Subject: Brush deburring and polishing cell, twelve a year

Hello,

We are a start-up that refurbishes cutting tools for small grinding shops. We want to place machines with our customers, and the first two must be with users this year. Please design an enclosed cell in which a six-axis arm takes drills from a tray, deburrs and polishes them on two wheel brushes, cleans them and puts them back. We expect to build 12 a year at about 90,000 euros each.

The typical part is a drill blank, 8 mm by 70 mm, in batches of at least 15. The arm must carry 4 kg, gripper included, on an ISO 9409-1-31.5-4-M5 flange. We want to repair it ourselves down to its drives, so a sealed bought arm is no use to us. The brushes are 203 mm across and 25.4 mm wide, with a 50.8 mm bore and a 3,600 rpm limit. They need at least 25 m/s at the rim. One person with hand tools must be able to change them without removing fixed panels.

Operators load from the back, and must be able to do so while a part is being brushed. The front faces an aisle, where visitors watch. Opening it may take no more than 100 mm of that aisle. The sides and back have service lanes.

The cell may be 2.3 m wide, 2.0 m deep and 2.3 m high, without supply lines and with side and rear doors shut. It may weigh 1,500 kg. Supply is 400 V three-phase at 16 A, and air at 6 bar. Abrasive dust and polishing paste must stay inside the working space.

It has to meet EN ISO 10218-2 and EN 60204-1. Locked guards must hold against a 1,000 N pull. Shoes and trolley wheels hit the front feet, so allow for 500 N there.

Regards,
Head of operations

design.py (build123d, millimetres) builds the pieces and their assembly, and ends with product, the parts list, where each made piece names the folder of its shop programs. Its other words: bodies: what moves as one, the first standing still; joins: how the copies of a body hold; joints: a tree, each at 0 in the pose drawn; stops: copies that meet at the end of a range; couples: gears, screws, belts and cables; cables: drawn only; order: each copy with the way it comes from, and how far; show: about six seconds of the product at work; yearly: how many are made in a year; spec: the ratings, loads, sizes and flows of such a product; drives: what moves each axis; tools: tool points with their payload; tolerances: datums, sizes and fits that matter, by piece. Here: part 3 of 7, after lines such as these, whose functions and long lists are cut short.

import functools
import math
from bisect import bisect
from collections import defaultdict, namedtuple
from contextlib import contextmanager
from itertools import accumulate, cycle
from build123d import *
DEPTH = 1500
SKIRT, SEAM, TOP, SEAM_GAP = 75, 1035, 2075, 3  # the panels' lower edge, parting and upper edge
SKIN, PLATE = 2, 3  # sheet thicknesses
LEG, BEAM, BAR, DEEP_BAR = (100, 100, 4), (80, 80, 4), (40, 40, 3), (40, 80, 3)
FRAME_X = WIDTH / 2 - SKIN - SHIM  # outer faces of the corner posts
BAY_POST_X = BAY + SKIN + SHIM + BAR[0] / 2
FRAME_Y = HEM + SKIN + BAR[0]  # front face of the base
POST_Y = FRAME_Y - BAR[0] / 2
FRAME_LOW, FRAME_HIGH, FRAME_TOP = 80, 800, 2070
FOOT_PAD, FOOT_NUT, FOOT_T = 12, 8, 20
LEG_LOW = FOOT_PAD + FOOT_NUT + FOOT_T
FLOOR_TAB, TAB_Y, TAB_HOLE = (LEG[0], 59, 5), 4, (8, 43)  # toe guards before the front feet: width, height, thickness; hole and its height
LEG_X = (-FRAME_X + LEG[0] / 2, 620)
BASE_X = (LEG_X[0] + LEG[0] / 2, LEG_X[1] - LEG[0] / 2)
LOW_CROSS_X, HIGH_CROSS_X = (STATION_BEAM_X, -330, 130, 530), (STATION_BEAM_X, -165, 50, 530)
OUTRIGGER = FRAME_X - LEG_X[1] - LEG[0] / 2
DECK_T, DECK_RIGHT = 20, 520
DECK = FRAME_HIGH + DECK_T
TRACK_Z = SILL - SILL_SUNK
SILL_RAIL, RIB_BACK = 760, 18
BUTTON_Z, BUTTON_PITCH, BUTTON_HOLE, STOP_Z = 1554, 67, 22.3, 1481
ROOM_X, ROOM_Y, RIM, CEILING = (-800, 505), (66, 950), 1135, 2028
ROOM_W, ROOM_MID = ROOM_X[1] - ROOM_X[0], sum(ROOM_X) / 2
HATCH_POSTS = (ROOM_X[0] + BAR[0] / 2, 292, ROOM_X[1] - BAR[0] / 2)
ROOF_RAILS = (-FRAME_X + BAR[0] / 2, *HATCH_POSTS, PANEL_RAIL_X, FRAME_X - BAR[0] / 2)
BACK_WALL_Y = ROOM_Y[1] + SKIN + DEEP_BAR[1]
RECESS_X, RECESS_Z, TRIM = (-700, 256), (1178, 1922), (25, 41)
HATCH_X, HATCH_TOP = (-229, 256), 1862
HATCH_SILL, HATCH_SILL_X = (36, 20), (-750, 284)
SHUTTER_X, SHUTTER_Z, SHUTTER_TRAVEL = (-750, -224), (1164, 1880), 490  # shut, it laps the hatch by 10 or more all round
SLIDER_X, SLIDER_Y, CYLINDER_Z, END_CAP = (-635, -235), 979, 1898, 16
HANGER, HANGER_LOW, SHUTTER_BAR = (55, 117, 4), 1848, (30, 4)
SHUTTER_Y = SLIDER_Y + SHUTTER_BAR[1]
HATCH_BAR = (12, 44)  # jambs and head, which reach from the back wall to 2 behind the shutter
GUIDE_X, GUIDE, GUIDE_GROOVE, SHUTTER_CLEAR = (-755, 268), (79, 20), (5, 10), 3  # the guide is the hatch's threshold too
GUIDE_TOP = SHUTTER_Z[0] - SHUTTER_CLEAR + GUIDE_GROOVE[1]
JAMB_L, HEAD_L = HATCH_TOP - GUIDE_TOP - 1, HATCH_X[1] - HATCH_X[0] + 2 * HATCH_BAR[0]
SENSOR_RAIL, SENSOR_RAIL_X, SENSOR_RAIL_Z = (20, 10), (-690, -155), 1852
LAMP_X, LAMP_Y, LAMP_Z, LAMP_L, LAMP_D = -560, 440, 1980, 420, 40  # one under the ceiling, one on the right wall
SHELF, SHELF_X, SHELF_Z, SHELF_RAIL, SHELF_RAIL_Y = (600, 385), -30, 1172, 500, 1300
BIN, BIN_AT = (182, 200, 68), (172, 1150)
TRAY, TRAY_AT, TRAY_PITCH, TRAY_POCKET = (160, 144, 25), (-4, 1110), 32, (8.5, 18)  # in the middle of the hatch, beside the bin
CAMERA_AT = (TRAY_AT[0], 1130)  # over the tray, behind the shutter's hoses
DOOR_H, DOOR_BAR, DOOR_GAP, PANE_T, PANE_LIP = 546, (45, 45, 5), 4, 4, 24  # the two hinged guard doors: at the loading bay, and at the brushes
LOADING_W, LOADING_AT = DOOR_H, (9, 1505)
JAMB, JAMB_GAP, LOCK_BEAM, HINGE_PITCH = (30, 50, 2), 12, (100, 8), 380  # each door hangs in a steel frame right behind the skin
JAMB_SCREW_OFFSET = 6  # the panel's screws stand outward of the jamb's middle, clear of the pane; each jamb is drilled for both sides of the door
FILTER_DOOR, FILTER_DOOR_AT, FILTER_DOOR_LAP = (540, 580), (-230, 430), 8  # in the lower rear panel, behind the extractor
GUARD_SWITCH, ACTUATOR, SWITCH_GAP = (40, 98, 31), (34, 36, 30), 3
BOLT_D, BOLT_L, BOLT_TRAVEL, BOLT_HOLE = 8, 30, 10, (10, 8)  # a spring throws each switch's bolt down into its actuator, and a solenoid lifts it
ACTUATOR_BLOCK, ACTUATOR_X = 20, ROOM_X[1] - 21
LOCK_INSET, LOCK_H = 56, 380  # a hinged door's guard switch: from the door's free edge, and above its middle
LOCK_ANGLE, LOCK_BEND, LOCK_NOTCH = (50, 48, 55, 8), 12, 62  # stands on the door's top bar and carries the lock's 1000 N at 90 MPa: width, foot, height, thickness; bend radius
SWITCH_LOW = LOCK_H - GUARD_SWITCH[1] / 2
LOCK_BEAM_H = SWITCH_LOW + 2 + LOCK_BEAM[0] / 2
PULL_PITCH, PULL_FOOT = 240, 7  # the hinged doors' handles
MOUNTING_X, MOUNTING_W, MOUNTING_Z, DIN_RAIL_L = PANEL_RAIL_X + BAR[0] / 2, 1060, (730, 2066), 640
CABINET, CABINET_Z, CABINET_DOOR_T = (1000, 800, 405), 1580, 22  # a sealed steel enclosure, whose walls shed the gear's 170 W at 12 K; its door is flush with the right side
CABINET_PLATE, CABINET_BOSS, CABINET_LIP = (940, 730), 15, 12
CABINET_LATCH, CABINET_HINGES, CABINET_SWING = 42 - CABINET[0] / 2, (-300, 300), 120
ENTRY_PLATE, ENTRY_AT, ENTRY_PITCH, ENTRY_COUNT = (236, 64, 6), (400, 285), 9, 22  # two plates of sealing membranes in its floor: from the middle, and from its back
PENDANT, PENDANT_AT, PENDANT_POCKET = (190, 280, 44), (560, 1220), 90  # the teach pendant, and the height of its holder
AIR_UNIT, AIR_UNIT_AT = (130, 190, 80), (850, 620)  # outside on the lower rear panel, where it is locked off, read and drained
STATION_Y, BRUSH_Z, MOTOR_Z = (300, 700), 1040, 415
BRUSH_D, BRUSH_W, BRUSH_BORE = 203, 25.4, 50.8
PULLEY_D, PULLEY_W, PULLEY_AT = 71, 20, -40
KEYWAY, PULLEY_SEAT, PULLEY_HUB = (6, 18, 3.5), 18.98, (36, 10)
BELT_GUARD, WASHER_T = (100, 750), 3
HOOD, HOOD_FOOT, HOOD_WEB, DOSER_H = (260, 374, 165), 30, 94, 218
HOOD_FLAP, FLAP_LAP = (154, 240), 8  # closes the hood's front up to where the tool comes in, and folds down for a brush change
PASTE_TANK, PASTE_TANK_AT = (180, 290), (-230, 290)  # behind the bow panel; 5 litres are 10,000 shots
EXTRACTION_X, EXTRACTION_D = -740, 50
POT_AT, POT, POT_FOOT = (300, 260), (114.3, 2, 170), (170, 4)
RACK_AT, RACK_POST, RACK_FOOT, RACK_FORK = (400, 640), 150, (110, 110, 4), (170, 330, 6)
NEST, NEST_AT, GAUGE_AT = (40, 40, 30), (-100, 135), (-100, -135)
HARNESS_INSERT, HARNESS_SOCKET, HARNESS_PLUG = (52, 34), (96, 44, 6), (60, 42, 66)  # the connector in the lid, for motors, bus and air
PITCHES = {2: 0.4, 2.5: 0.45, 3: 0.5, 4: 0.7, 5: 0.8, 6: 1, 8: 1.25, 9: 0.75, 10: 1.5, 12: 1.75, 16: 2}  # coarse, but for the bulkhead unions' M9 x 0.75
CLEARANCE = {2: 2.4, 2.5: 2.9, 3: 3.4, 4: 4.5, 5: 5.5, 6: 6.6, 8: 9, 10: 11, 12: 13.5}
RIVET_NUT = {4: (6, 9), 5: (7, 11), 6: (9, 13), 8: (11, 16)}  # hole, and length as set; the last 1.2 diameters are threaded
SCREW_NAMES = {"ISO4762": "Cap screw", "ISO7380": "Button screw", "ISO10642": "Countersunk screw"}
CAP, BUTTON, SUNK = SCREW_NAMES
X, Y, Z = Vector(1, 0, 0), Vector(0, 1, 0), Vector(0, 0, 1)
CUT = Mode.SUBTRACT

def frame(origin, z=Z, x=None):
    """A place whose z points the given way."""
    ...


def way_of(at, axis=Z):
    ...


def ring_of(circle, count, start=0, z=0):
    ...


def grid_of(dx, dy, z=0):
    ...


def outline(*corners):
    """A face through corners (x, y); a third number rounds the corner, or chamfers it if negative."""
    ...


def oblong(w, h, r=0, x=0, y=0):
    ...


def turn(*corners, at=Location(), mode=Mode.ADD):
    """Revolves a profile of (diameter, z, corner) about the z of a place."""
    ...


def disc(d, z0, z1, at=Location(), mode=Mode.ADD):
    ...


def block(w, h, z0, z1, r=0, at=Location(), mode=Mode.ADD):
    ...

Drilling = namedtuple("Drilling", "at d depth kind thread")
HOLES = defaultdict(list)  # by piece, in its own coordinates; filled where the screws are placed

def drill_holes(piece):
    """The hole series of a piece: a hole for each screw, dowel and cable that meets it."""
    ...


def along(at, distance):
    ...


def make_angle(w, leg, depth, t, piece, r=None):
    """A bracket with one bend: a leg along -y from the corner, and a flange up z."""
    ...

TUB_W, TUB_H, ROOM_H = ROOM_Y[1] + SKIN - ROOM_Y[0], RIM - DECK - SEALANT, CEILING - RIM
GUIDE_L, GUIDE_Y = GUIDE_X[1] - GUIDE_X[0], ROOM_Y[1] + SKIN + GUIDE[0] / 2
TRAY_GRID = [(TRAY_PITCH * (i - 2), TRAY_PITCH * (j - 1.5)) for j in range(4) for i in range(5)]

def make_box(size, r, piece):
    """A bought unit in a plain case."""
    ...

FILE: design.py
def make_stop_button():
    with BuildPart() as part:
        turn((0, -52), (20, -52), (20, -16), (22, -16), (22, 0), (76, 0), (74, 5, 1.5), (34, 7), (32, 18), (0, 18))
    return part.part


def make_mushroom():
    with BuildPart() as part:
        turn((0, 18), (28, 18), (30, 28), (40, 32, 1.5), (37, 47, 5), (0, 49))
    return part.part


def make_isolator():
    with BuildPart() as part:
        turn((0, -60), (22, -60), (22, 0), (0, 0))
        block(64, 64, 0, 6, 5)
        disc(46, 6, 14)
        block(14, 52, 14, 34, 4)
    return part.part


def make_lamp():
    with BuildPart() as part:
        turn((0, -LAMP_L / 2), (LAMP_D, -LAMP_L / 2, 6), (LAMP_D, LAMP_L / 2, 6), (0, LAMP_L / 2), at=frame((0, 0, LAMP_D / 2 + 6), Y))
        for at in grid_of(0, LAMP_L - 80):
            block(72, 18, 0, 3, 3, at)
            block(20, 18, 3, 12, 0, at)
        drill_holes("Lamp")
    return part.part


def make_blow_gun():
    with BuildPart() as part:
        turn((0, -45), (50, -45, 14), (50, 20, 10), (18, 50), (10, 80), (0, 80), at=frame((0, 0, 25), Y))
        block(26, 32, -82, 10, 10)
        disc(14, -100, -82)
    return part.part


def make_gun_hook():
    with BuildPart() as part:
        add(make_angle(60, 68, 36, PLATE, "Gun hook"))
        block(35, 29, 0, PLATE, 10, Pos(0, -42), CUT)
    return part.part


def sunk_head(at):
    """The head of one of a bought unit's own screws, in its counterbore."""
    turn((8.5, 0), (8.5, -3), (11, -3), (11, 0), at=at, mode=CUT)
    extrude(at * outline(*[tuple(p.position)[:2] for p in ring_of(4.6, 6)]), 3, dir=-way_of(at), mode=CUT)


BOLT_MOUTH = frame((0, -GUARD_SWITCH[1] / 2, GUARD_SWITCH[2] / 2), -Y)


def make_guard_switch():
    with BuildPart() as part:
        add(make_box(GUARD_SWITCH, 4, "Guard switch"))
        neck = BOLT_TRAVEL + 4 - BOLT_L
        turn((0, 0), (BOLT_D + 0.1, 0), (BOLT_D + 0.1, neck), (BOLT_D + 2.2, neck), (BOLT_D + 2.2, -BOLT_L), (0, -BOLT_L), at=BOLT_MOUTH, mode=CUT)
    return part.part


def make_lock_bolt():
    with BuildPart() as part:
        turn((0, 0), (BOLT_D, 0, -1), (BOLT_D, 4 - BOLT_L), (BOLT_D + 2, 4 - BOLT_L), (BOLT_D + 2, -BOLT_L), (0, -BOLT_L))
    return part.part


def make_actuator():
    """It takes the bolt in its top or in its side."""
    with BuildPart() as part:
        add(make_box(ACTUATOR, 3, "Actuator"))
        for at in (Pos(ROOM_X[1] - GUARD_SWITCH[2] / 2 - ACTUATOR_X, 0, ACTUATOR[2]), frame((0, ACTUATOR[1] / 2, GUARD_SWITCH[2] / 2 + SKIN), Y)):
            disc(BOLT_HOLE[0], -BOLT_HOLE[1], 0, at, CUT)
    return part.part


def make_rodless_cylinder():
    x0, x1, depth = SLIDER_X[0], SLIDER_X[1] + SHUTTER_TRAVEL, BACK_WALL_Y - SLIDER_Y
    with BuildPart() as part:
        block(x1 - x0, 46, 0, depth - 13, 0, Pos((x0 + x1) / 2, 0))
        block(x1 - x0, 8, depth - 15, depth - 13, 0, Pos((x0 + x1) / 2, 0), CUT)
        for x in (x0 - END_CAP / 2, x1 + END_CAP / 2):
            block(END_CAP, 46, 0, HATCH_BAR[1], 0, Pos(x, 0))
        sunk_head(Pos(35, 12, depth - 13))
        drill_holes("Rodless cylinder")
    return part.part


def make_slider():
    depth = BACK_WALL_Y - SLIDER_Y
    with BuildPart() as part:
        block(SLIDER_X[1] - SLIDER_X[0], 30, depth - 12.9, depth, 0, Pos(sum(SLIDER_X) / 2, 0))
        block(SLIDER_X[1] - SLIDER_X[0], 7.8, depth - 14.9, depth - 12.9, 0, Pos(sum(SLIDER_X) / 2, 0))
        sunk_head(Pos(-352, 0, depth))
        drill_holes("Slider")
    return part.part


def make_bin():
    w, d, h = BIN
    with BuildPart() as part:
        loft([oblong(w - 18, d - 18, 8), Pos(0, 0, h) * oblong(w - 10, d - 10, 8)])
        block(w, d, h - 10, h, 10)
        block(w - 6, d - 6, h / 2 - 8, h / 2 - 3, 10)
        loft([Pos(0, 0, 3) * oblong(w - 23, d - 23, 6), Pos(0, 0, h) * oblong(w - 15, d - 15, 6)], mode=CUT)
    return part.part


def make_camera():
    with BuildPart() as part:
        block(44, 44, 0, 45, 4)
        turn((0, 45), (36, 45), (36, 62), (70, 62, 2), (70, 76, 2), (30, 76), (26, 72), (0, 72))
        drill_holes("Camera")
    return part.part


HINGE_AXIS = 11  # above the face that the door lies on
HINGE_SWING, LOADING_SWING, BRUSH_SWING = 182, 177, 187.1  # how far the filter door, the loading door and the brush door open until they meet the skin


def make_fixed_leaf():
    with BuildPart() as part:
        extrude(outline((-36, -HINGE_AXIS), (-6, -HINGE_AXIS), (-1, -4), (-4, -2), (-9, 5 - HINGE_AXIS), (-36, 5 - HINGE_AXIS)), 25, both=True)
        disc(11.4, -25, 25)
        disc(11.4, -12, 12, mode=CUT)
        disc(5, -12, 12)
        drill_holes("Fixed leaf")
    return part.part


def make_moving_leaf():
    low = PANE_T - HINGE_AXIS
    with BuildPart() as part:
        extrude(outline((3, 0), (5, low), (38, low), (38, low + 4), (9, low + 4), (5, 1)), 11.9, both=True)
        disc(11, -11.9, 11.9)
        disc(5.1, -12, 12, mode=CUT)
        drill_holes("Moving leaf")
    return part.part

def make_brush_motor():
    with BuildPart() as part:
        turn((19.2, -3), (80, -3), (80, 0), (120, 0), (120, 14), (142, 28), (142, 190), (158, 190), (158, 245, 14), (0, 245), (0, 200), (74, 200), (74, 30), (19.2, 30))
        for at in ring_of(148, 16, 11.25):
            block(10, 3, 34, 186, 0, at)
        block(52, 80, 50, 130, 5, Pos(92, 0))
        drill_holes("Brush motor")
    return part.part


def make_motor_rotor():
    with BuildPart() as part:
        turn((0, PULLEY_AT), (PULLEY_SEAT, PULLEY_AT, -0.8), (PULLEY_SEAT, 40), (73, 40), (73, 190), (0, 190))
        block(KEYWAY[1], KEYWAY[0], 6, 12, 3, frame((0, 0, PULLEY_AT + 2 + KEYWAY[1] / 2), X, Z))
    return part.part


def make_pulley():
    hub, length = PULLEY_HUB[0], PULLEY_W + PULLEY_HUB[1]
    with BuildPart() as part:
        turn((19, 0), (PULLEY_D + 6, 0), (PULLEY_D + 6, 3), (PULLEY_D, 3), (PULLEY_D, PULLEY_W - 3), (PULLEY_D + 6, PULLEY_W - 3), (PULLEY_D + 6, PULLEY_W), (hub, PULLEY_W), (hub, length), (19, length))
        block(12.3, KEYWAY[0] + 0.03, 0, length, 0, Pos(6.15, 0), CUT)
        drill_holes("Pulley")
    return part.part


def make_key(keyway, start, radius, height):
    width, length, depth = keyway
    with BuildPart() as part:
        block(length - 0.04, width - 0.02, radius - depth, radius - depth + height, width / 2 - 0.01, frame((0, 0, start + length / 2), X, Z))
    return part.part


def make_locknut():
    with BuildPart() as part:
        turn((25, 0), (38, 0), (38, 5), (32, 7), (25, 7))
        for at in ring_of(38, 4):
            block(4, 5, 0, 7, 0, at, CUT)
    return part.part


def make_brush():
    with BuildPart() as part:
        turn((BRUSH_BORE, 0), (110, 0), (112, 2), (BRUSH_D, 0), (BRUSH_D, BRUSH_W), (112, BRUSH_W - 2), (110, BRUSH_W), (BRUSH_BORE, BRUSH_W))
        with BuildSketch():
            with PolarLocations(82, 48):
                Rectangle(48, 1.5)
        extrude(amount=BRUSH_W, mode=CUT)
    return part.part


def make_doser():
    with BuildPart() as part:
        block(36, 60, 0, 30, 3)
        turn((0, -30), (26, -30, 2), (26, 40), (14, 46), (8, 66), (0, 66), at=frame((0, 52, 45), -Z))
        block(20, 30, 4, 26, 0, Pos(0, 36))
        drill_holes("Paste doser")
    return part.part


def make_paste_tank():
    d, h = PASTE_TANK
    with BuildPart() as part:
        turn((0, 0), (d + 50, 0), (d + 50, 3), (d, 3), (d, h - 24), (d + 16, h - 24), (d + 16, h - 8, 3), (d - 40, h, 20), (0, h))
        for at in ring_of(d + 12, 4, 45):  # the lid's wing nuts
            disc(10, h - 50, h + 4, at)
            block(8, 34, h + 4, h + 20, 3, at)
        block(30, 30, h, h + 45, 4, Pos(40, 0))  # regulator and relief valve
        block(24, 40, h, h + 24, 4, Pos(-40, 0))  # the riser pipe's two outlets
        drill_holes("Paste tank")
    return part.part


def make_air_unit():
    """On its bracket, y up: the lockable valve, then the filter regulator with gauge and bowl, then the dump valve."""
    w, h, depth = AIR_UNIT
    with BuildPart() as part:
        block(w - 10, h + 50, 0, 3, 4)
        block(w, 56, 3, depth - 14, 4)
        upright = frame((0, 0, depth / 2 - 4), Y)
        turn((0, -h / 2), (10, -h / 2), (10, 12 - h / 2), (44, 18 - h / 2, 8), (44, 28), (34, 28), (34, h / 2 - 25, 4), (0, h / 2 - 25), at=upright)
        turn((0, 0), (30, 0), (30, 50, 3), (0, 50), at=Pos(-w / 2 + 20, 0) * upright)
        block(28, 30, 0, 58, 3, Pos(w / 2 - 20, 0) * upright)
        disc(40, depth - 14, depth)
        drill_holes("Air service unit")
    return part.part


def make_pendant():
    """It stands on y = 0: screen, stop button, and the enabling switch in its edge."""
    w, h, t = PENDANT
    with BuildPart() as part:
        block(w, h, 0, t, 16, Pos(0, h / 2))
        block(w - 40, 110, t - 1, t, 2, Pos(0, h - 115), CUT)
        turn((0, t), (22, t), (22, t + 8), (32, t + 10), (30, t + 20, 4), (0, t + 20), at=Pos(w / 2 - 32, h - 28))
        block(16, 60, 10, t - 10, 4, Pos(-w / 2, h - 110))
    return part.part


def make_pendant_holder():
    w, _, t = PENDANT
    with BuildPart() as part:
        block(w + 8, PENDANT_POCKET + 3, 0, t + 14, 2, Pos(0, (PENDANT_POCKET - 3) / 2))
        block(w + 2, PENDANT_POCKET, 3, t + 11, at=Pos(0, PENDANT_POCKET / 2), mode=CUT)
        block(w - 40, PENDANT_POCKET + 3, t + 11, t + 14, at=Pos(0, (PENDANT_POCKET + 27) / 2), mode=CUT)
        block(24, 3, 3, t + 14, at=Pos(0, -1.5), mode=CUT)  # for the cable
        drill_holes("Pendant holder")
    return part.part


def make_pendant_socket():
    with BuildPart() as part:
        turn((0, -30), (22, -30), (22, 0), (30, 0), (30, 4), (26, 4), (26, 46, 3), (14, 60), (0, 60))
    return part.part


def make_mode_key():
    with BuildPart() as part:
        turn((0, -45), (20, -45), (20, -16), (22, -16), (22, 0), (30, 0), (28, 14, 1.5), (0, 14))
        block(2.5, 22, 14, 38, 1)
    return part.part


def make_hose_spigot():
    with BuildPart() as part:
        turn((EXTRACTION_D - 4, 0), (90, 0), (90, 3), (EXTRACTION_D, 3), (EXTRACTION_D, 35), (EXTRACTION_D - 4, 35))
        drill_holes("Hose spigot")
    return part.part


def make_air_wipe():
    bore = POT[0] - 2 * POT[1]
    with BuildPart() as part:
        turn((bore - 12, -16), (bore - 0.5, -16, -0.6), (bore - 0.5, 0), (POT[0] + 8, 0), (POT[0] + 8, 18, 2), (84, 18), (74, 8), (74, 0), (bore - 12, 0))
        drill_holes("Air wipe")
    return part.part


def make_length_gauge():
    with BuildPart() as part:
        turn((0, -30), (12, -30), (12, 0), (18, 0), (18, 22), (8, 22), (8, 32), (16, 32), (16, 36), (0, 36))
    return part.part


def make_grommet(bore, hole, wall):
    with BuildPart() as part:
        turn((bore, -wall - 2), (hole, -wall - 2), (hole + 3, -wall), (hole, -wall), (hole, 0), (hole + 5, 0), (hole + 5, 2, 1), (bore, 2))
    return part.part


def make_gland(bore):
    with BuildPart() as part:
        turn((bore, -12), (20, -12), (20, 0), (26, 0), (26, 22, 6), (bore, 22))
        with BuildSketch():
            RegularPolygon(13.5, 6, major_radius=False)
        extrude(amount=6)
        disc(bore, 0, 6, mode=CUT)
    return part.part


def make_harness_socket():
    with BuildPart() as part:
        block(*HARNESS_SOCKET[:2], 0, HARNESS_SOCKET[2], 4)
        block(*HARNESS_INSERT, -12, HARNESS_SOCKET[2], 3)
        extrude(Pos(0, 0, HARNESS_SOCKET[2]) * outline((-26, -17, 3), (26, -17, 3), (26, 17, -8), (-26, 17, 3)), 16)  # the cut corner is its key
        drill_holes("Harness socket")
    return part.part


def make_harness_plug():
    w, d, h = HARNESS_PLUG
    with BuildPart() as part:
        block(w, d, 0, h, 5)
        block(w + 22, 12, 0, 20, 5)
        extrude(outline((-26.2, -17.2, 3), (26.2, -17.2, 3), (26.2, 17.2, -8), (-26.2, 17.2, 3)), 16.5, mode=CUT)
        drill_holes("Harness plug")
    return part.part


# The cabinet and its door are drawn from its back: x toward the rear of the cell, y up
CABINET_AXIS = Pos(CABINET[0] / 2 + 6, 0, CABINET[2] + CABINET_DOOR_T + 8) * frame((0, 0, 0), Y, Z)  # z is up, x outward
ENTRIES = [frame((side * ENTRY_AT[0], -CABINET[1] / 2, ENTRY_AT[1]), -Y, Z) for side in (-1, 1)]
MEMBRANES = [Pos(ENTRY_PITCH * (k - ENTRY_COUNT / 2 + 0.5), 12 * (-1) ** k) for k in range(ENTRY_COUNT)]
CABINET_BOSSES = grid_of(CABINET_PLATE[0] - 40, CABINET_PLATE[1] - 40, SKIN + CABINET_BOSS)


def make_cabinet():
    w, h, depth = CABINET
    with BuildPart() as part:
        block(w, h, 0, depth, 4)
        block(w - 2 * SKIN, h - 2 * SKIN, SKIN, depth - SKIN, 2, mode=CUT)
        block(w - 2 * CABINET_LIP, h - 2 * CABINET_LIP, depth - SKIN, depth, 2, mode=CUT)
        block(20, 20, depth - SKIN, depth, 2, Pos(18 - w / 2, 0))  # the latch's keeper
        for at in CABINET_BOSSES:
            disc(16, -CABINET_BOSS, 0, at)
        for at in ENTRIES:
            block(ENTRY_PLATE[0] - 28, ENTRY_PLATE[1] - 24, -SKIN, 0, 4, at, CUT)
        for z in CABINET_HINGES:  # lugs with upright pins, and the posts that stop the door
            at = along(CABINET_AXIS, z)
            extrude(at * outline((-50, -6), (9, -6, 6), (9, 16, 3), (-50, 16, 3)), 8, dir=-way_of(at))
            turn((0, 0), (6, 0), (6, 18, -1), (0, 18), at=at)
            disc(4, 0, 18, at * Rot(0, 0, CABINET_SWING - 60) * Pos(12, 0))
        drill_holes("Cabinet")
    return part.part


def make_cabinet_door():
    w, h, depth = CABINET
    with BuildPart() as part:
        block(w - 4, h - 4, depth, depth + CABINET_DOOR_T, 4)
        block(w - 4 - 2 * SKIN, h - 4 - 2 * SKIN, depth, depth + CABINET_DOOR_T - SKIN, 2, mode=CUT)
        for z in CABINET_HINGES:
            at = along(CABINET_AXIS, z)
            block(12, 31, 0, 20, 0, at * Pos(-2, -19.5))
            disc(11, 0, 20, at)
            disc(6.1, 0, 20, at, CUT)
        drill_holes("Cabinet door")
    return part.part


def make_entry_plate():
    with BuildPart() as part:
        add(make_box(ENTRY_PLATE, 6, "Entry plate"))
        for at in MEMBRANES:  # each membrane closes on its cable; it is drawn as a hole
            disc(8.2, 0, ENTRY_PLATE[2], at, CUT)
    return part.part


def make_din_rail():
    """EN 60715 TH35 x 7.5."""
    half = [(13.5, 0), (13.5, 6.5), (17.5, 6.5), (17.5, 7.5), (12.5, 7.5), (12.5, 1)]
    with BuildPart() as part:
        extrude(Plane.YZ * outline(*half, *[(-y, z) for y, z in half[::-1]]), DIN_RAIL_L / 2, both=True)
        drill_holes("DIN rail")
    return part.part


def make_rail_device(size):
    w, h, depth = size
    with BuildPart() as part:
        block(w, h, 4, 0.7 * depth)
        block(w, 45, 0.7 * depth, depth)
        block(w, 35, 6.5, 7.5, mode=CUT)
        block(w, 33.6, 4, 6.5, mode=CUT)
    return part.part


# ---------------------------------------------------------------- Placing the copies, in the order of assembly
PLACES, AT, BODIES = defaultdict(list), {}, defaultdict(list)
JOINS, JOINTS, COUPLES, DRIVES, STOPS, CABLES, GROUPS, STEPS = [], [], [], [], [], [], [], [[]]
SCREWS, MOTORS, READY = {}, {}, {}  # READY: by copy, the step after which its rivet nuts are set


def xyz(v):
    return [round(c, 5) for c in Vector(v)]


def place(piece, at, body="cell"):
    PLACES[piece].append(at)
    copy = f"{piece}-{len(PLACES[piece])}"
    AT[copy] = at
    BODIES[body].append(copy)
    return copy


def step(copies, way, travel=None):
    """One step of the order: the copies come from one way, or along a list of moves."""
    STEPS[-1].append({"put": list(copies), **({"path": [xyz(move) for move in way]} if travel is None else {"from": xyz(way), "travel": travel})})
    ready(*copies)


def ready(*copies):
    READY.update(dict.fromkeys(copies, (STEPS[-1], STEPS[-1][-1])))


def put(piece, at, way, travel=None, body="cell"):
    step([copy := place(piece, at, body)], way, travel)
    return copy


@contextmanager
def built_aside(name, way, travel=None):
    STEPS.append([])
    yield
    GROUPS.append({"group": name, "steps": STEPS.pop()})
    step(["@" + name], way, travel)


def join(how, copy, *others):
    JOINS.extend([copy, other, how] for other in others)


def hole(copy, at, d, depth, kind="plain", thread=0):
    own, series = AT[copy].inverse() * at, HOLES[copy.rpartition("-")[0]]
    if not any((h.at.position - own.position).length < 0.01 for h in series):
        series.append(Drilling(own, d, depth, kind, thread))


def rivet_nuts(m, seats, sheet, wall):
    owner = next(body for body, members in BODIES.items() if sheet in members)
    nuts, (steps, after) = [place(f"Rivet nut M{m}", seat, owner) for seat in seats], READY[sheet]
    for seat in seats:
        hole(sheet, seat, RIVET_NUT[m][0], wall)
    steps.insert(steps.index(after) + 1, {"put": nuts, "from": xyz(way_of(seats[0])), "travel": RIVET_NUT[m][1] + 2})
    join("crimp", sheet, *nuts)


# Every screw of the arm and the brush stations is set with medium threadlocker
def screws(kind, m, length, seats, *stack, body="cell", travel=0, path=None, soft=False):
    """Screws at their seats, through a stack of (copy, thickness). The last is tapped, blind if its thickness is None; a soft wall, or one thinner than the screw, has rivet nuts."""
    holder, wall = stack[-1]
    thin = soft or wall and wall < m
    piece, by_way = f"{SCREW_NAMES[kind]} M{m}x{length}", defaultdict(list)
    SCREWS[piece] = f"{kind} M{m}x{length}"
    for seat in seats:
        grip = 0
        for copy, t in stack[:-1]:
            if copy:
                hole(copy, along(seat, -grip), CLEARANCE[m], t, *(("sunk", m) if kind == SUNK and not grip else ()))
            grip += t
        if not thin:
            thread = wall or length - grip + 2 * PITCHES[m]
            hole(holder, along(seat, -grip), m, wall or thread + 2 * PITCHES[m], "tap", thread)
        by_way[tuple(xyz(way_of(seat)))].append(place(piece, seat, body))
    if thin:
        rivet_nuts(m, [along(seat, -grip) for seat in seats], holder, wall)
    for way, copies in by_way.items():
        step(copies, path) if path else step(copies, way, travel or length + 2)
    return [copy for copies in by_way.values() for copy in copies]


def grommet(sheet, at, travel=20):
    hole(sheet, at, 12, SKIN)
    put("Grommet", at, way_of(at), travel)


EARTH_POINTS, LUG_T = [], 1.6


def earth_point(sheet, at, t, body="cell"):
    """A stud of its own with lug and nut, on a bare spot; at lies on the sheet's inner face."""
    hole(sheet, at, 6, t)
    join("press", put("Earth stud", along(at, -t), -way_of(at), 20, body), sheet)
    put("Earth lug", at, way_of(at), 20, body)
    put("Nut M6", along(at, LUG_T), way_of(at), 20, body)
    EARTH_POINTS.append((body, at))


def push_button(sheet, pieces, at, t, travel=60, body="cell"):
    """A 22 mm unit through a sheet, with its ring nut behind."""
    hole(sheet, at, BUTTON_HOLE, t)
    step([place(piece, at, body) for piece in pieces], way_of(at), travel)
    put("Ring nut", along(at, -t) * Rot(180, 0, 0), -way_of(at), travel, body)


def quarter_turn(name, at, t, body="cell"):
    """A latch that a key turns; gives its tongue."""
    out = way_of(at)
    latch = [place("Latch", at, body), place("Latch insert", at, name)]
    step(latch, out, 40)
    put("Ring nut", along(at, -t) * Rot(180, 0, 0), -out, 30, body)
    cam = put("Latch cam", at, -out, 20, name)
    behind_cam = along(at, -28) * Rot(180, 0, 0)
    put("Washer M6", behind_cam, -out, 10, name)
    screws(CAP, 6, 16, [along(behind_cam, WASHER_T)], (None, WASHER_T + 0.2), (latch[1], None), body=name)
    hinge(name, body, name, at, (0, 90), holds_by=latch)
    STOPS.extend({"joint": name, "at": end, "between": latch} for end in (0, 90))
    return cam


def hinge(name, on, moves, at, span=None, **more):
    JOINTS.append({"name": name, "type": "hinge", "on": on, "moves": moves, "at": xyz(at.position), "axis": xyz(way_of(at)), **({"range": list(span)} if span else {}), **more})


def slide(name, on, moves, at, travel, *stops):
    JOINTS.append({"name": name, "type": "slide", "on": on, "moves": moves, "at": xyz(at.position), "axis": xyz(way_of(at)), "range": [0, travel]})
    STOPS.extend({"joint": name, "at": end, "between": between} for end, between in zip((0, travel), stops))


def guard_lock(name, at, sheet, t, way, thrown=True, screw=(BUTTON, 4, 10)):
    """A guard switch, screwed through what it sits on into its own threaded bushes; gives its bolt. The bolt's joint runs from where it is drawn."""
    mouth = at * BOLT_MOUTH
    switch, bolt = place("Guard switch", at), place("Lock bolt", along(mouth, BOLT_TRAVEL * thrown), name)
    step([switch, bolt], way)
    screws(*screw, [at * Pos(0, -21) * p * Rot(180, 0, 0) for p in grid_of(20, 28, -t)], (sheet, t), (switch, None))
    slide(name, "cell", name, along(mouth, -8) * Rot(180 * thrown, 0, 0), BOLT_TRAVEL, [bolt, switch], [bolt, switch])
    DRIVES.append({"joint": name, "by": [switch, bolt], "rated": 10, "peak": 20, "speed": 100, "brake": False})
    return bolt


def actuator(at, length, *stack, body):
    """A guard switch's actuator, screwed from behind through a stack of (copy, thickness)."""
    unit, seats = put("Actuator", at, way_of(at), 40, body), [at * p * Rot(180, 0, 0) for p in grid_of(0, 16)]
    for seat in seats:
        hole(unit, seat, 4, 12, "tap", 10.5)
    screws(BUTTON, 4, length, [along(seat, sum(t for _, t in stack)) for seat in seats], *stack, (unit, None), body=body)
    return unit


def hang(name, at, width, pitch, swing, fixed_on, door, length=16, soft=False, **more):
    """Two torque hinges, each leaf screwed through a stack. at is the door's middle on the face that it lies on, with z outward and x away from the hinges."""
    for dy in (-pitch / 2, pitch / 2):
        axis = at * frame((-width / 2 - 2, dy, HINGE_AXIS), -Y, X)
        leaves = [place("Fixed leaf", axis), place("Moving leaf", axis, name)]
        step(leaves, way_of(at), 20)
        screws(BUTTON, 4, 16, [axis * frame((-25, 5 - HINGE_AXIS, z), Y) for z in (-15, 15)], (leaves[0], 5), *fixed_on)
        screws(BUTTON, 4, length, [axis * frame((x, PANE_T + 4 - HINGE_AXIS, 0), Y) for x in (17, 30)], (leaves[1], 4), *door, body=name, soft=soft)
    hinge(name, "cell", name, axis, (0, swing), holds_by=leaves, **more)


def door_frame(name, at, width, jamb_piece, low):
    """Two jambs, from low below the door's middle, and the beam between them that carries the guard switch. at is as for the hinges, with y down."""
    out, up = way_of(at), way_of(at, -Y)
    jambs = [tube(jamb_piece, JAMB, (at * Pos(side * ((width + JAMB[0]) / 2 + JAMB_GAP), low, -SKIN - JAMB[1] / 2)).position, up, out, way_of(at, -X), 70) for side in (-1, 1)]
    beam = put(f"{name} lock beam", at * Pos(0, -LOCK_BEAM_H, -SKIN - LOCK_BEAM[1]), out, 60)
    join("weld", beam, *jambs)
    return jambs, beam


def switch_place(at, width):
    return at * Pos(width / 2 - LOCK_INSET, -LOCK_H, -SKIN - LOCK_BEAM[1]) * Rot(180, 0, 0)


def guard_door(name, at, width, swing, panel, jambs, beam, bolt):
    """Screws a panel to its door frame, and hangs the door there: a welded aluminium frame with pane, handle and the lock's actuator. Gives the pane and the handle."""
    body, out, half = f"{name.lower()} door", way_of(at), DOOR_H / 2
    for side, jamb in zip((-1, 1), jambs):
        seats = [at * Pos(side * (width / 2 + JAMB_GAP + JAMB[0] / 2 + JAMB_SCREW_OFFSET), y) for y in (-half - 30, -95, 95, half - 20)]
        screws(BUTTON, 5, 16, seats, (panel, SKIN), (jamb, JAMB[2]))
    screws(BUTTON, 5, 10, [at * Pos(x, -LOCK_BEAM_H) for x in (-width / 4, width / 4 - LOCK_INSET)], (panel, SKIN), (beam, LOCK_BEAM[1]))
    with built_aside(body, out, 80):
        bars, middles = [], [at * Rot(0, 0, 90 * k) * Pos((DOOR_BAR[0] - (width, DOOR_H)[k % 2]) / 2, 0) for k in range(4)]  # hinge side, top, lock side, bottom
        for k, middle in enumerate(middles):
            piece = "Long door bar" if k % 2 and width > DOOR_H else "Door bar"
            bars.append(put(piece, middle * frame((0, 0, -DOOR_BAR[1] / 2), Y, X), way_of(middle, -X), 60, body))
        for k in range(4):
            join("weld", bars[k], bars[k - 1])
        w, foot, _, t = LOCK_ANGLE
        back = at * Pos(width / 2 - LOCK_INSET, -half, -SKIN - LOCK_BEAM[1] - GUARD_SWITCH[2] - SKIN)  # the actuator's back, on the top bar
        angle = put("Lock angle", along(back, -t) * frame((0, 0, 0), -Y, -X), way_of(at, -Y), 20, body)
        screws(BUTTON, 5, 16, [AT[angle] * Pos(x, 10 - foot, t) for x in (10 - w / 2, w / 2 - 10)], (angle, t), (bars[1], DOOR_BAR[2]), body=body)
        actuator(back * Pos(0, half + SWITCH_GAP + ACTUATOR[1] / 2 - SWITCH_LOW) * Rot(0, 0, 180), 16, (angle, t), body=body)
        pane = put(f"{name} pane", at, out, 20, body)
        pull = put("Pull", along(middles[2], PANE_T), out, 20, body)
        for k, (bar, middle) in enumerate(zip(bars, middles)):
            length, over = (16, [(pull, PULL_FOOT)]) if k == 2 else (10, [])
            pitch = PULL_PITCH + (width - DOOR_H) * (k % 2)
            screws(BUTTON, 4, length, [middle * p for p in grid_of(0, pitch, PANE_T + PULL_FOOT * len(over))], *over, (pane, PANE_T), (bar, DOOR_BAR[2]), body=body)
    STEPS[-1][-1]["aside"] = {bolt: xyz(Z * BOLT_TRAVEL)}
    hang(body, at, width, HINGE_PITCH, swing, [(panel, SKIN), (jambs[0], JAMB[2])], [(pane, PANE_T), (bars[0], DOOR_BAR[2])], after={f"{name.lower()} bolt": BOLT_TRAVEL})
    STOPS.append({"joint": body, "at": 0, "between": [pane, panel]})
    return pane, pull


def bearing(name, at, way, travel, inner_body, outer_body):
    rings = [place(f"{name} inner ring", at, inner_body), place(f"{name} outer ring", at, outer_body)]
    step(rings, way, travel)
    return rings


def tube(piece, size, origin, way, comes, across=None, vent_at=60):
    """A member of the frame, with a vent hole on its side."""
    copy = put(piece, frame(origin, way, across), comes, 300)
    hole(copy, AT[copy] * frame((0, size[1] / 2, vent_at), Y), 10 if size == LEG else 5, size[2])
    return copy


# Frame: MAG welded, then powder coated
ROWS = ((FRAME_Y, 1), (DEPTH - FRAME_Y, -1))  # the base's front and rear faces, and the way inward
legs, long_beams, cross_beams, corner_posts, long_rails, bay_posts, roof_rails, foot_plates = {}, {}, {}, {}, {}, {}, {}, []
for y, inward in ROWS:
    for x in LEG_X:
        foot_plates.append(put("Foot plate", Pos(x, y + inward * LEG[0] / 2, LEG_LOW - FOOT_T), Z, 50))
        hole(foot_plates[-1], along(AT[foot_plates[-1]], FOOT_T), 16, FOOT_T, "tap", FOOT_T)
        legs[x, y] = tube("Leg", LEG, (x, y + inward * LEG[0] / 2, LEG_LOW), Z, Z, -inward * X, 18)
        join("weld", legs[x, y], foot_plates[-1])
    for z, piece in ((FRAME_LOW, "Low beam"), (FRAME_HIGH - BEAM[0], "High beam")):
        long_beams[y, z] = tube(piece, BEAM, (BASE_X[0], y + inward * BEAM[0] / 2, z + BEAM[0] / 2), X, -inward * Y, -Y)
        join("weld", long_beams[y, z], *[legs[x, y] for x in LEG_X])
for z, xs in ((FRAME_LOW, LOW_CROSS_X), (FRAME_HIGH - BEAM[0], HIGH_CROSS_X)):
    for x in xs:
        piece = "Station beam" if x == xs[0] else "Low cross beam" if z == FRAME_LOW else "High cross beam"
        cross_beams[x, z > FRAME_LOW] = tube(piece, BEAM, (x, FRAME_Y + BEAM[0], z + BEAM[0] / 2), Y, Z, X)
        join("weld", cross_beams[x, z > FRAME_LOW], *[long_beams[y, z] for y, _ in ROWS])
for y, inward in ROWS:
    arms = [tube("Outrigger", BAR, (FRAME_X - OUTRIGGER, y + inward * BAR[0] / 2, z), X, -inward * Y, -Y) for z in (FRAME_LOW + BAR[0] / 2, FRAME_HIGH - BAR[0] / 2)]
    join("weld", legs[LEG_X[1], y], *arms)
    for side in (-1, 1):
        corner_posts[side, y] = tube("Corner post", BAR, (side * (FRAME_X - BAR[0] / 2), y - inward * BAR[0] / 2, FRAME_LOW), Z, -inward * Y, side * X, 200)
        join("weld", corner_posts[side, y], *(arms if side > 0 else [legs[LEG_X[0], y]]))
    long_rails[y] = tube("Long rail", BAR, (-FRAME_X, y + inward * BAR[0] / 2, FRAME_TOP - BAR[0] / 2), X, Z, -Y, 120)
    join("weld", long_rails[y], corner_posts[-1, y], corner_posts[1, y])
for side in (-1, 1):
    bay_posts[side] = tube("Bay post", BAR, (side * BAY_POST_X, POST_Y, FRAME_LOW), Z, -Y, side * X, 200)
    join("weld", bay_posts[side], long_rails[FRAME_Y], long_beams[FRAME_Y, FRAME_LOW], long_beams[FRAME_Y, FRAME_HIGH - BEAM[0]])
sill_posts = [tube("Sill post", BAR, (side * (SILL_RAIL - BAR[0]) / 2, POST_Y, FRAME_HIGH - BEAM[0]), Z, -Y, side * X, 200) for side in (-1, 1)]
sill_rail = tube("Sill rail", BAR, (-SILL_RAIL / 2, POST_Y, TRACK_Z - PLATE - BAR[0] / 2), X, Z, Y, 120)
for post in sill_posts:
    join("weld", post, sill_rail, long_beams[FRAME_Y, FRAME_HIGH - BEAM[0]])
POSTS_Y = BACK_WALL_Y - DEEP_BAR[1] / 2
floor_rail = tube("Floor rail", DEEP_BAR, (BASE_X[0], POSTS_Y, FRAME_HIGH + BAR[0] / 2), X, Z, Z)
join("weld", floor_rail, *[cross_beams[x, True] for x in HIGH_CROSS_X])
hatch_posts = [tube("Hatch post", DEEP_BAR, (x, POSTS_Y, FRAME_HIGH + BAR[0]), Z, Z, X) for x in HATCH_POSTS]
join("weld", floor_rail, *hatch_posts)
for x in ROOF_RAILS:
    roof_rails[x] = tube("Roof rail", BAR, (x, FRAME_Y + BAR[0], FRAME_TOP - BAR[0] / 2), Y, Z, X, 120)
    join("weld", roof_rails[x], *long_rails.values(), *[post for post, at in zip(hatch_posts, HATCH_POSTS) if at == x])
shelf_posts = [tube("Shelf post", BAR, (x, SHELF_RAIL_Y, FRAME_HIGH), Z, Z, X) for x in HIGH_CROSS_X[1:3]]
shelf_rail = tube("Shelf rail", BAR, (SHELF_X - SHELF_RAIL / 2, SHELF_RAIL_Y, SHELF_Z - PLATE - BAR[0] / 2), X, Z, -Y)
for post, x in zip(shelf_posts, HIGH_CROSS_X[1:3]):
    join("weld", post, shelf_rail, cross_beams[x, True])
LOADING = frame((LOADING_AT[0], DEPTH, LOADING_AT[1]), Y, X)
LOADING_FRAME_LOW, LOADING_FRAME_W = DOOR_H / 2 + JAMB_GAP + JAMB[0], LOADING_W + 2 * JAMB_GAP
LOADING_JAMB_L = LOADING_FRAME_LOW + LOCK_BEAM_H + LOCK_BEAM[0] / 2
loading_jambs, loading_beam = door_frame("Loading", LOADING, LOADING_W, "Loading jamb", LOADING_FRAME_LOW)
door_sill = tube("Loading sill", JAMB, (LOADING_AT[0] - LOADING_FRAME_W / 2, DEPTH - SKIN - JAMB[1] / 2, LOADING_AT[1] - LOADING_FRAME_LOW + JAMB[0] / 2), X, Y, Z, 70)
join("weld", door_sill, *loading_jambs)
for side, jamb in zip((-1, 1), loading_jambs):
    post = tube("Door post", BAR, (LOADING_AT[0] + side * (LOADING_FRAME_W / 2 + JAMB[0] + BAR[0] / 2), DEPTH - POST_Y, FRAME_HIGH - BEAM[0]), Z, Y, X, 200)
    join("weld", post, jamb, long_rails[DEPTH - FRAME_Y], long_beams[DEPTH - FRAME_Y, FRAME_HIGH - BEAM[0]])
for x in LEG_X:
    tab = put("Floor tab", frame((x, TAB_Y, SKIRT - 1), -Z, X), -Y, 80)
    hole(tab, frame((x, TAB_Y, TAB_HOLE[1]), -Y), TAB_HOLE[0], FLOOR_TAB[2])
    join("weld", tab, legs[x, FRAME_Y])
ready(*AT)
for plate in foot_plates:
    with built_aside(f"foot under {plate}", -Z, 60):
        put("Levelling foot", along(AT[plate], FOOT_T - LEG_LOW), Z, 20)
        put("Thin nut M16", along(AT[plate], -FOOT_NUT), Z, 70)

# Floor plate, arm controller, extractor and paste tank
FLOOR = FRAME_LOW + BEAM[0] + PLATE
CONTROLLER, EXTRACTOR = (450, 500, 280), (400, 400, 480)
floor_plate = put("Floor plate", Pos(0, DEPTH / 2, FLOOR - PLATE), Y, 1500)
for x in LOW_CROSS_X[1:]:
    screws(BUTTON, 6, 16, [Pos(x, y, FLOOR) for y in (175, DEPTH - 175)], (floor_plate, PLATE), (cross_beams[x, False], BEAM[2]))
for piece, size, at in (("Arm controller", CONTROLLER, Pos(150, 520, FLOOR)), ("Extractor", EXTRACTOR, Pos(FILTER_DOOR_AT[0], 1080, FLOOR))):
    unit = put(piece, at, [5 * Z, 1400 * Y])
    screws(BUTTON, 6, 16, [at * p for p in grid_of(size[0] - 60, size[1] + 28, 3)], (unit, 3), (floor_plate, PLATE))
tank = put("Paste tank", Pos(*PASTE_TANK_AT, FLOOR), [10 * Z, -600 * Y])
screws(BUTTON, 6, 16, [AT[tank] * p for p in grid_of(0, PASTE_TANK[0] + 30, 3)], (tank, 3), (floor_plate, PLATE))

# Deck and tub
DECK_SIZE = (DECK_RIGHT - BASE_X[0], ROOM_Y[1] - FRAME_Y - 2)
deck = put("Deck", Pos(DECK_RIGHT - DECK_SIZE[0] / 2, ROOM_Y[1] - DECK_SIZE[1] / 2, FRAME_HIGH), X, 2000)
screws(SUNK, 8, 35, [Pos(x, FRAME_Y + BEAM[0] / 2, DECK) for x in (-763, -163, 437)], (deck, DECK_T), (long_beams[FRAME_Y, FRAME_HIGH - BEAM[0]], BEAM[2]))
for x in HIGH_CROSS_X[:3]:
    screws(SUNK, 8, 35, [Pos(x, 900, DECK)], (deck, DECK_T), (cross_beams[x, True], BEAM[2]))
TUB_Y, TUB_FLOOR = ROOM_Y[0] + TUB_W / 2, DECK + SKIN
with built_aside("tub", X, 2000):
    tub = put("Tub", Pos(ROOM_MID, TUB_Y, DECK), Z, 50)
    tub_left = put("Left tub end", frame((ROOM_X[0], TUB_Y, DECK + TUB_H / 2), -X), -X, 50)
    tub_right = put("Right tub end", frame((ROOM_X[1], TUB_Y, DECK + TUB_H / 2), X), X, 50)
    join("weld", tub, tub_left, tub_right)  # TIG, seal welded


def through_deck(x, y, d):
    hole(tub, Pos(x, y, TUB_FLOOR), d, SKIN)
    hole(deck, Pos(x, y, DECK), d, DECK_T)


for x, y in [*[(EXTRACTION_X, y) for y in STATION_Y], POT_AT]:
    through_deck(x, y, EXTRACTION_D - 4)
    spigot = put("Hose spigot", frame((x, y, FRAME_HIGH), -Z), -Z, 130)
    screws(BUTTON, 6, 16, [AT[spigot] * p for p in grid_of(0, 72, 3)], (spigot, 3), (deck, DECK_T), travel=130)
DOSER_LEADS, WIPE_LEAD, GAUGE_LEAD = [(EXTRACTION_X, y + HOOD[0] / 2 + 15) for y in STATION_Y], (POT_AT[0] + 110, POT_AT[1]), (RACK_AT[0] + GAUGE_AT[0], RACK_AT[1] + GAUGE_AT[1])
PASTE_LEADS = [(EXTRACTION_X + 45, y + HOOD[0] / 2 + 60) for y in STATION_Y]
for x, y in (*DOSER_LEADS, *PASTE_LEADS, WIPE_LEAD, GAUGE_LEAD):
    hole(deck, Pos(x, y, DECK), 20, DECK_T)
    grommet(tub, Pos(x, y, TUB_FLOOR), 350)

# Rear wall, hatch, shutter and loading bay
SILL_Z, BAY_Y = RECESS_Z[0] - HATCH_SILL[0] / 2, BACK_WALL_Y + PLATE
WALL_SCREWS = (1165, 1459, 1688, 1950)
with built_aside("rear wall", [-85 * Y, 2000 * X]):
    rear_wall = put("Rear wall", frame((0, ROOM_Y[1] + SKIN, 0), -Y), Y, 20)
    trim = put("Hatch trim", frame((0, ROOM_Y[1], 0), -Y), -Y, 50)
    trim_screws = [(x, RECESS_Z[1] + TRIM[1] / 2) for x in (-690, -222, 246)] + [(x, 1230) for x in (RECESS_X[0] - 10, RECESS_X[1] + 10)]
    screws(BUTTON, 4, 12, [frame((x, ROOM_Y[1] - PLATE, z), -Y) for x, z in trim_screws], (trim, PLATE), (rear_wall, SKIN))
    guide = put("Shutter guide", Pos(sum(GUIDE_X) / 2, GUIDE_Y, GUIDE_TOP - GUIDE[1]), Y, 50)
    hatch_sill = put("Hatch sill", frame((HATCH_SILL_X[0], ROOM_Y[1] - HATCH_SILL[1] / 2, SILL_Z), X, Z), -Y, 50)
    screws(BUTTON, 5, 35, [frame((x, ROOM_Y[1] - HATCH_SILL[1], SILL_Z + 2), -Y) for x in (-720, -352, 260)], (hatch_sill, HATCH_SILL[1]), (rear_wall, SKIN), (guide, None))
screws(BUTTON, 5, 12, [frame((HATCH_POSTS[1], ROOM_Y[1], z), -Y) for z in WALL_SCREWS[1:3]], (rear_wall, SKIN), (hatch_posts[1], BAR[2]))

with built_aside("hatch", [9 * Z, 100 * Y, -1300 * X]):
    back_wall = put("Back wall", frame((0, BACK_WALL_Y + PLATE, 0), -Y), Y, 50)
    CYLINDER_AT = frame((0, BACK_WALL_Y, CYLINDER_Z), -Y)
    cylinder, slider = place("Rodless cylinder", CYLINDER_AT), place("Slider", CYLINDER_AT, "shutter")
    step([cylinder, slider], -Y, 60)
    screws(BUTTON, 5, 12, [frame((x, BACK_WALL_Y + PLATE, CYLINDER_Z + 6), Y) for x in (-620, -195, 230)], (back_wall, PLATE), (cylinder, None))
    sensor_rail = put("Sensor rail", frame((SENSOR_RAIL_X[0], BAY_Y + SENSOR_RAIL[1] / 2, SENSOR_RAIL_Z), X, Z), Y, 60)
    screws(BUTTON, 4, 12, [frame((x, BACK_WALL_Y, SENSOR_RAIL_Z), -Y) for x in (-670, -260)], (back_wall, PLATE), (sensor_rail, SENSOR_RAIL[1]))
    for x in (HATCH_X[0] - HATCH_BAR[0] / 2, HATCH_X[1] + HATCH_BAR[0] / 2):
        jamb = put("Hatch jamb", Pos(x, BACK_WALL_Y - HATCH_BAR[1] / 2, HATCH_TOP - JAMB_L), -Y, 60)
        screws(BUTTON, 4, 12, [frame((x, BAY_Y, z), Y) for z in (1250, 1535, 1820)], (back_wall, PLATE), (jamb, None))
    head = put("Hatch head", frame((HATCH_X[0] - HATCH_BAR[0], BACK_WALL_Y - HATCH_BAR[1] / 2, HATCH_TOP + HATCH_BAR[0] / 2), X, Z), -Y, 60)
    screws(BUTTON, 4, 12, [frame((x, BAY_Y, HATCH_TOP + HATCH_BAR[0] / 2), Y) for x in (-140, 50, 240)], (back_wall, PLATE), (head, None))
    HANGER_X, HANGER_TOP = (SLIDER_X[0] + HANGER[0] / 2, SLIDER_X[1] - HANGER[0] / 2), HANGER_LOW + HANGER[1]
    with built_aside("shutter", -Y, 70):
        shutter = put("Shutter", frame((sum(SHUTTER_X) / 2, SHUTTER_Y + PLATE, sum(SHUTTER_Z) / 2), -Y), Y, 20, "shutter")
        bar_z = HANGER_LOW + SHUTTER_BAR[0] / 2
        shutter_bar = put("Shutter bar", frame((SLIDER_X[0], SLIDER_Y + SHUTTER_BAR[1] / 2, bar_z), X, Z), -Y, 20, "shutter")
        hangers = [put("Hanger", frame((x, SLIDER_Y, HANGER_TOP - HANGER[1] / 2), -Y), -Y, 20, "shutter") for x in HANGER_X]
        for hanger, x in zip(hangers, HANGER_X):
            screws(SUNK, 4, 12, [frame((x + dx, SHUTTER_Y + PLATE, bar_z), Y) for dx in (-16, 16)], (shutter, PLATE), (shutter_bar, SHUTTER_BAR[1]), (hanger, HANGER[2]), body="shutter")
        at = frame((HANGER_X[1], SLIDER_Y, HANGER_TOP - ACTUATOR[1] / 2), Y, -X)
        actuator(along(at, ACTUATOR_BLOCK), 30, (hangers[1], HANGER[2]), (put("Actuator block", at, Y, 20, "shutter"), ACTUATOR_BLOCK), body="shutter")
    for hanger, x in zip(hangers, HANGER_X):
        screws(BUTTON, 5, 10, [frame((x + dx, SLIDER_Y - HANGER[2], CYLINDER_Z), -Y) for dx in (-16, 16)], (hanger, HANGER[2]), (slider, None), body="shutter")
SHUTTER_LOCK = frame((HANGER_X[1] + SHUTTER_TRAVEL, BACK_WALL_Y, HANGER_TOP + SWITCH_GAP + GUARD_SWITCH[1] / 2), -Y)
guard_lock("shutter bolt", SHUTTER_LOCK, back_wall, PLATE, [120 * Z], thrown=False)
CYLINDER_PORTS = (SLIDER_X[0] - END_CAP / 2, SLIDER_X[1] + SHUTTER_TRAVEL + END_CAP / 2)
for x in CYLINDER_PORTS:
    hole(back_wall, frame((x, BACK_WALL_Y + PLATE, CYLINDER_Z), Y), 18, PLATE)
slide("shutter", "cell", "shutter", frame((SLIDER_X[0], SLIDER_Y + 6, CYLINDER_Z), X), SHUTTER_TRAVEL, [slider, cylinder], [slider, cylinder])
DRIVES.append({"joint": "shutter", "by": [cylinder, slider], "rated": 250, "peak": 290, "speed": 300, "brake": False})
for post, x in zip(hatch_posts, HATCH_POSTS[:2]):
    screws(BUTTON, 5, 16, [frame((x, BACK_WALL_Y + PLATE, z), Y) for z in (1200, 1600, 2000)], (back_wall, PLATE), (post, BAR[2]))
shelf = put("Shelf", frame((SHELF_X, BAY_Y + SHELF[1] / 2, SHELF_Z), -Z, X), [55 * Z, 10 * Y, -1400 * X])
screws(BUTTON, 6, 16, [frame((SHELF_X + dx, BAY_Y + PLATE, SHELF_Z - 38), Y) for dx in (-260, 0, 260)], (shelf, PLATE), (back_wall, PLATE), path=[18 * Y, -100 * Z, 600 * Y])
screws(BUTTON, 6, 16, [Pos(SHELF_X + dx, SHELF_RAIL_Y, SHELF_Z) for dx in (-220, 220)], (shelf, PLATE), (shelf_rail, BAR[2]))
tray = put("Tray", Pos(*TRAY_AT, SHELF_Z), Z, 50)
tray_seats = [AT[tray] * Pos(side * TRAY_PITCH / 2, side * (TRAY[1] / 2 - 14), TRAY[2]) for side in (-1, 1)]
step([place("Washer M6", seat) for seat in tray_seats], Z, 10)
screws(CAP, 6, 40, [along(seat, WASHER_T) for seat in tray_seats], (None, WASHER_T), (tray, TRAY[2]), (shelf, PLATE))
for x, y in TRAY_GRID:
    hole(tray, AT[tray] * Pos(x, y, TRAY[2]), *TRAY_POCKET)
for x, y in TRAY_GRID[:4]:
    join("rests", put("Drill blank", AT[tray] * Pos(x, y, TRAY[2] - TRAY_POCKET[1]), Z, 30), tray)
join("rests", put("Bin", Pos(*BIN_AT, SHELF_Z), [70 * Z, 500 * Y]), shelf)
with built_aside("camera", [60 * Y, -1300 * X]):
    bracket = put("Camera bracket", frame((CAMERA_AT[0], BAY_Y, 1972), Z, -X), Z, 20)
    camera = put("Camera", frame((*CAMERA_AT, 1972), -Z), -Z, 20)
    screws(BUTTON, 4, 10, [Pos(*CAMERA_AT, 1972 + PLATE) * p for p in grid_of(28, 0)], (bracket, PLATE), (camera, None))
screws(BUTTON, 5, 16, [frame((CAMERA_AT[0] + dx, BAY_Y + PLATE, 2002), Y) for dx in (-18, 18)], (bracket, PLATE), (back_wall, PLATE))
loading_bolt = guard_lock("loading bolt", switch_place(LOADING, LOADING_W), loading_beam, LOCK_BEAM[1], [-110 * Y, 400 * Z], screw=(SUNK, 4, 16))

# Brush stations
FLAP_REACH = math.hypot(HOOD_FLAP[0] + 2, HINGE_AXIS - PANE_T)
FLAP_AXIS_H = 2 * SKIN + HOOD_WEB - FLAP_LAP - 2
FLAP_SWING = round(90 + math.degrees(math.asin(FLAP_AXIS_H / FLAP_REACH) + math.asin((HINGE_AXIS - PANE_T) / FLAP_REACH)), 1)  # until it lies on the tub's floor
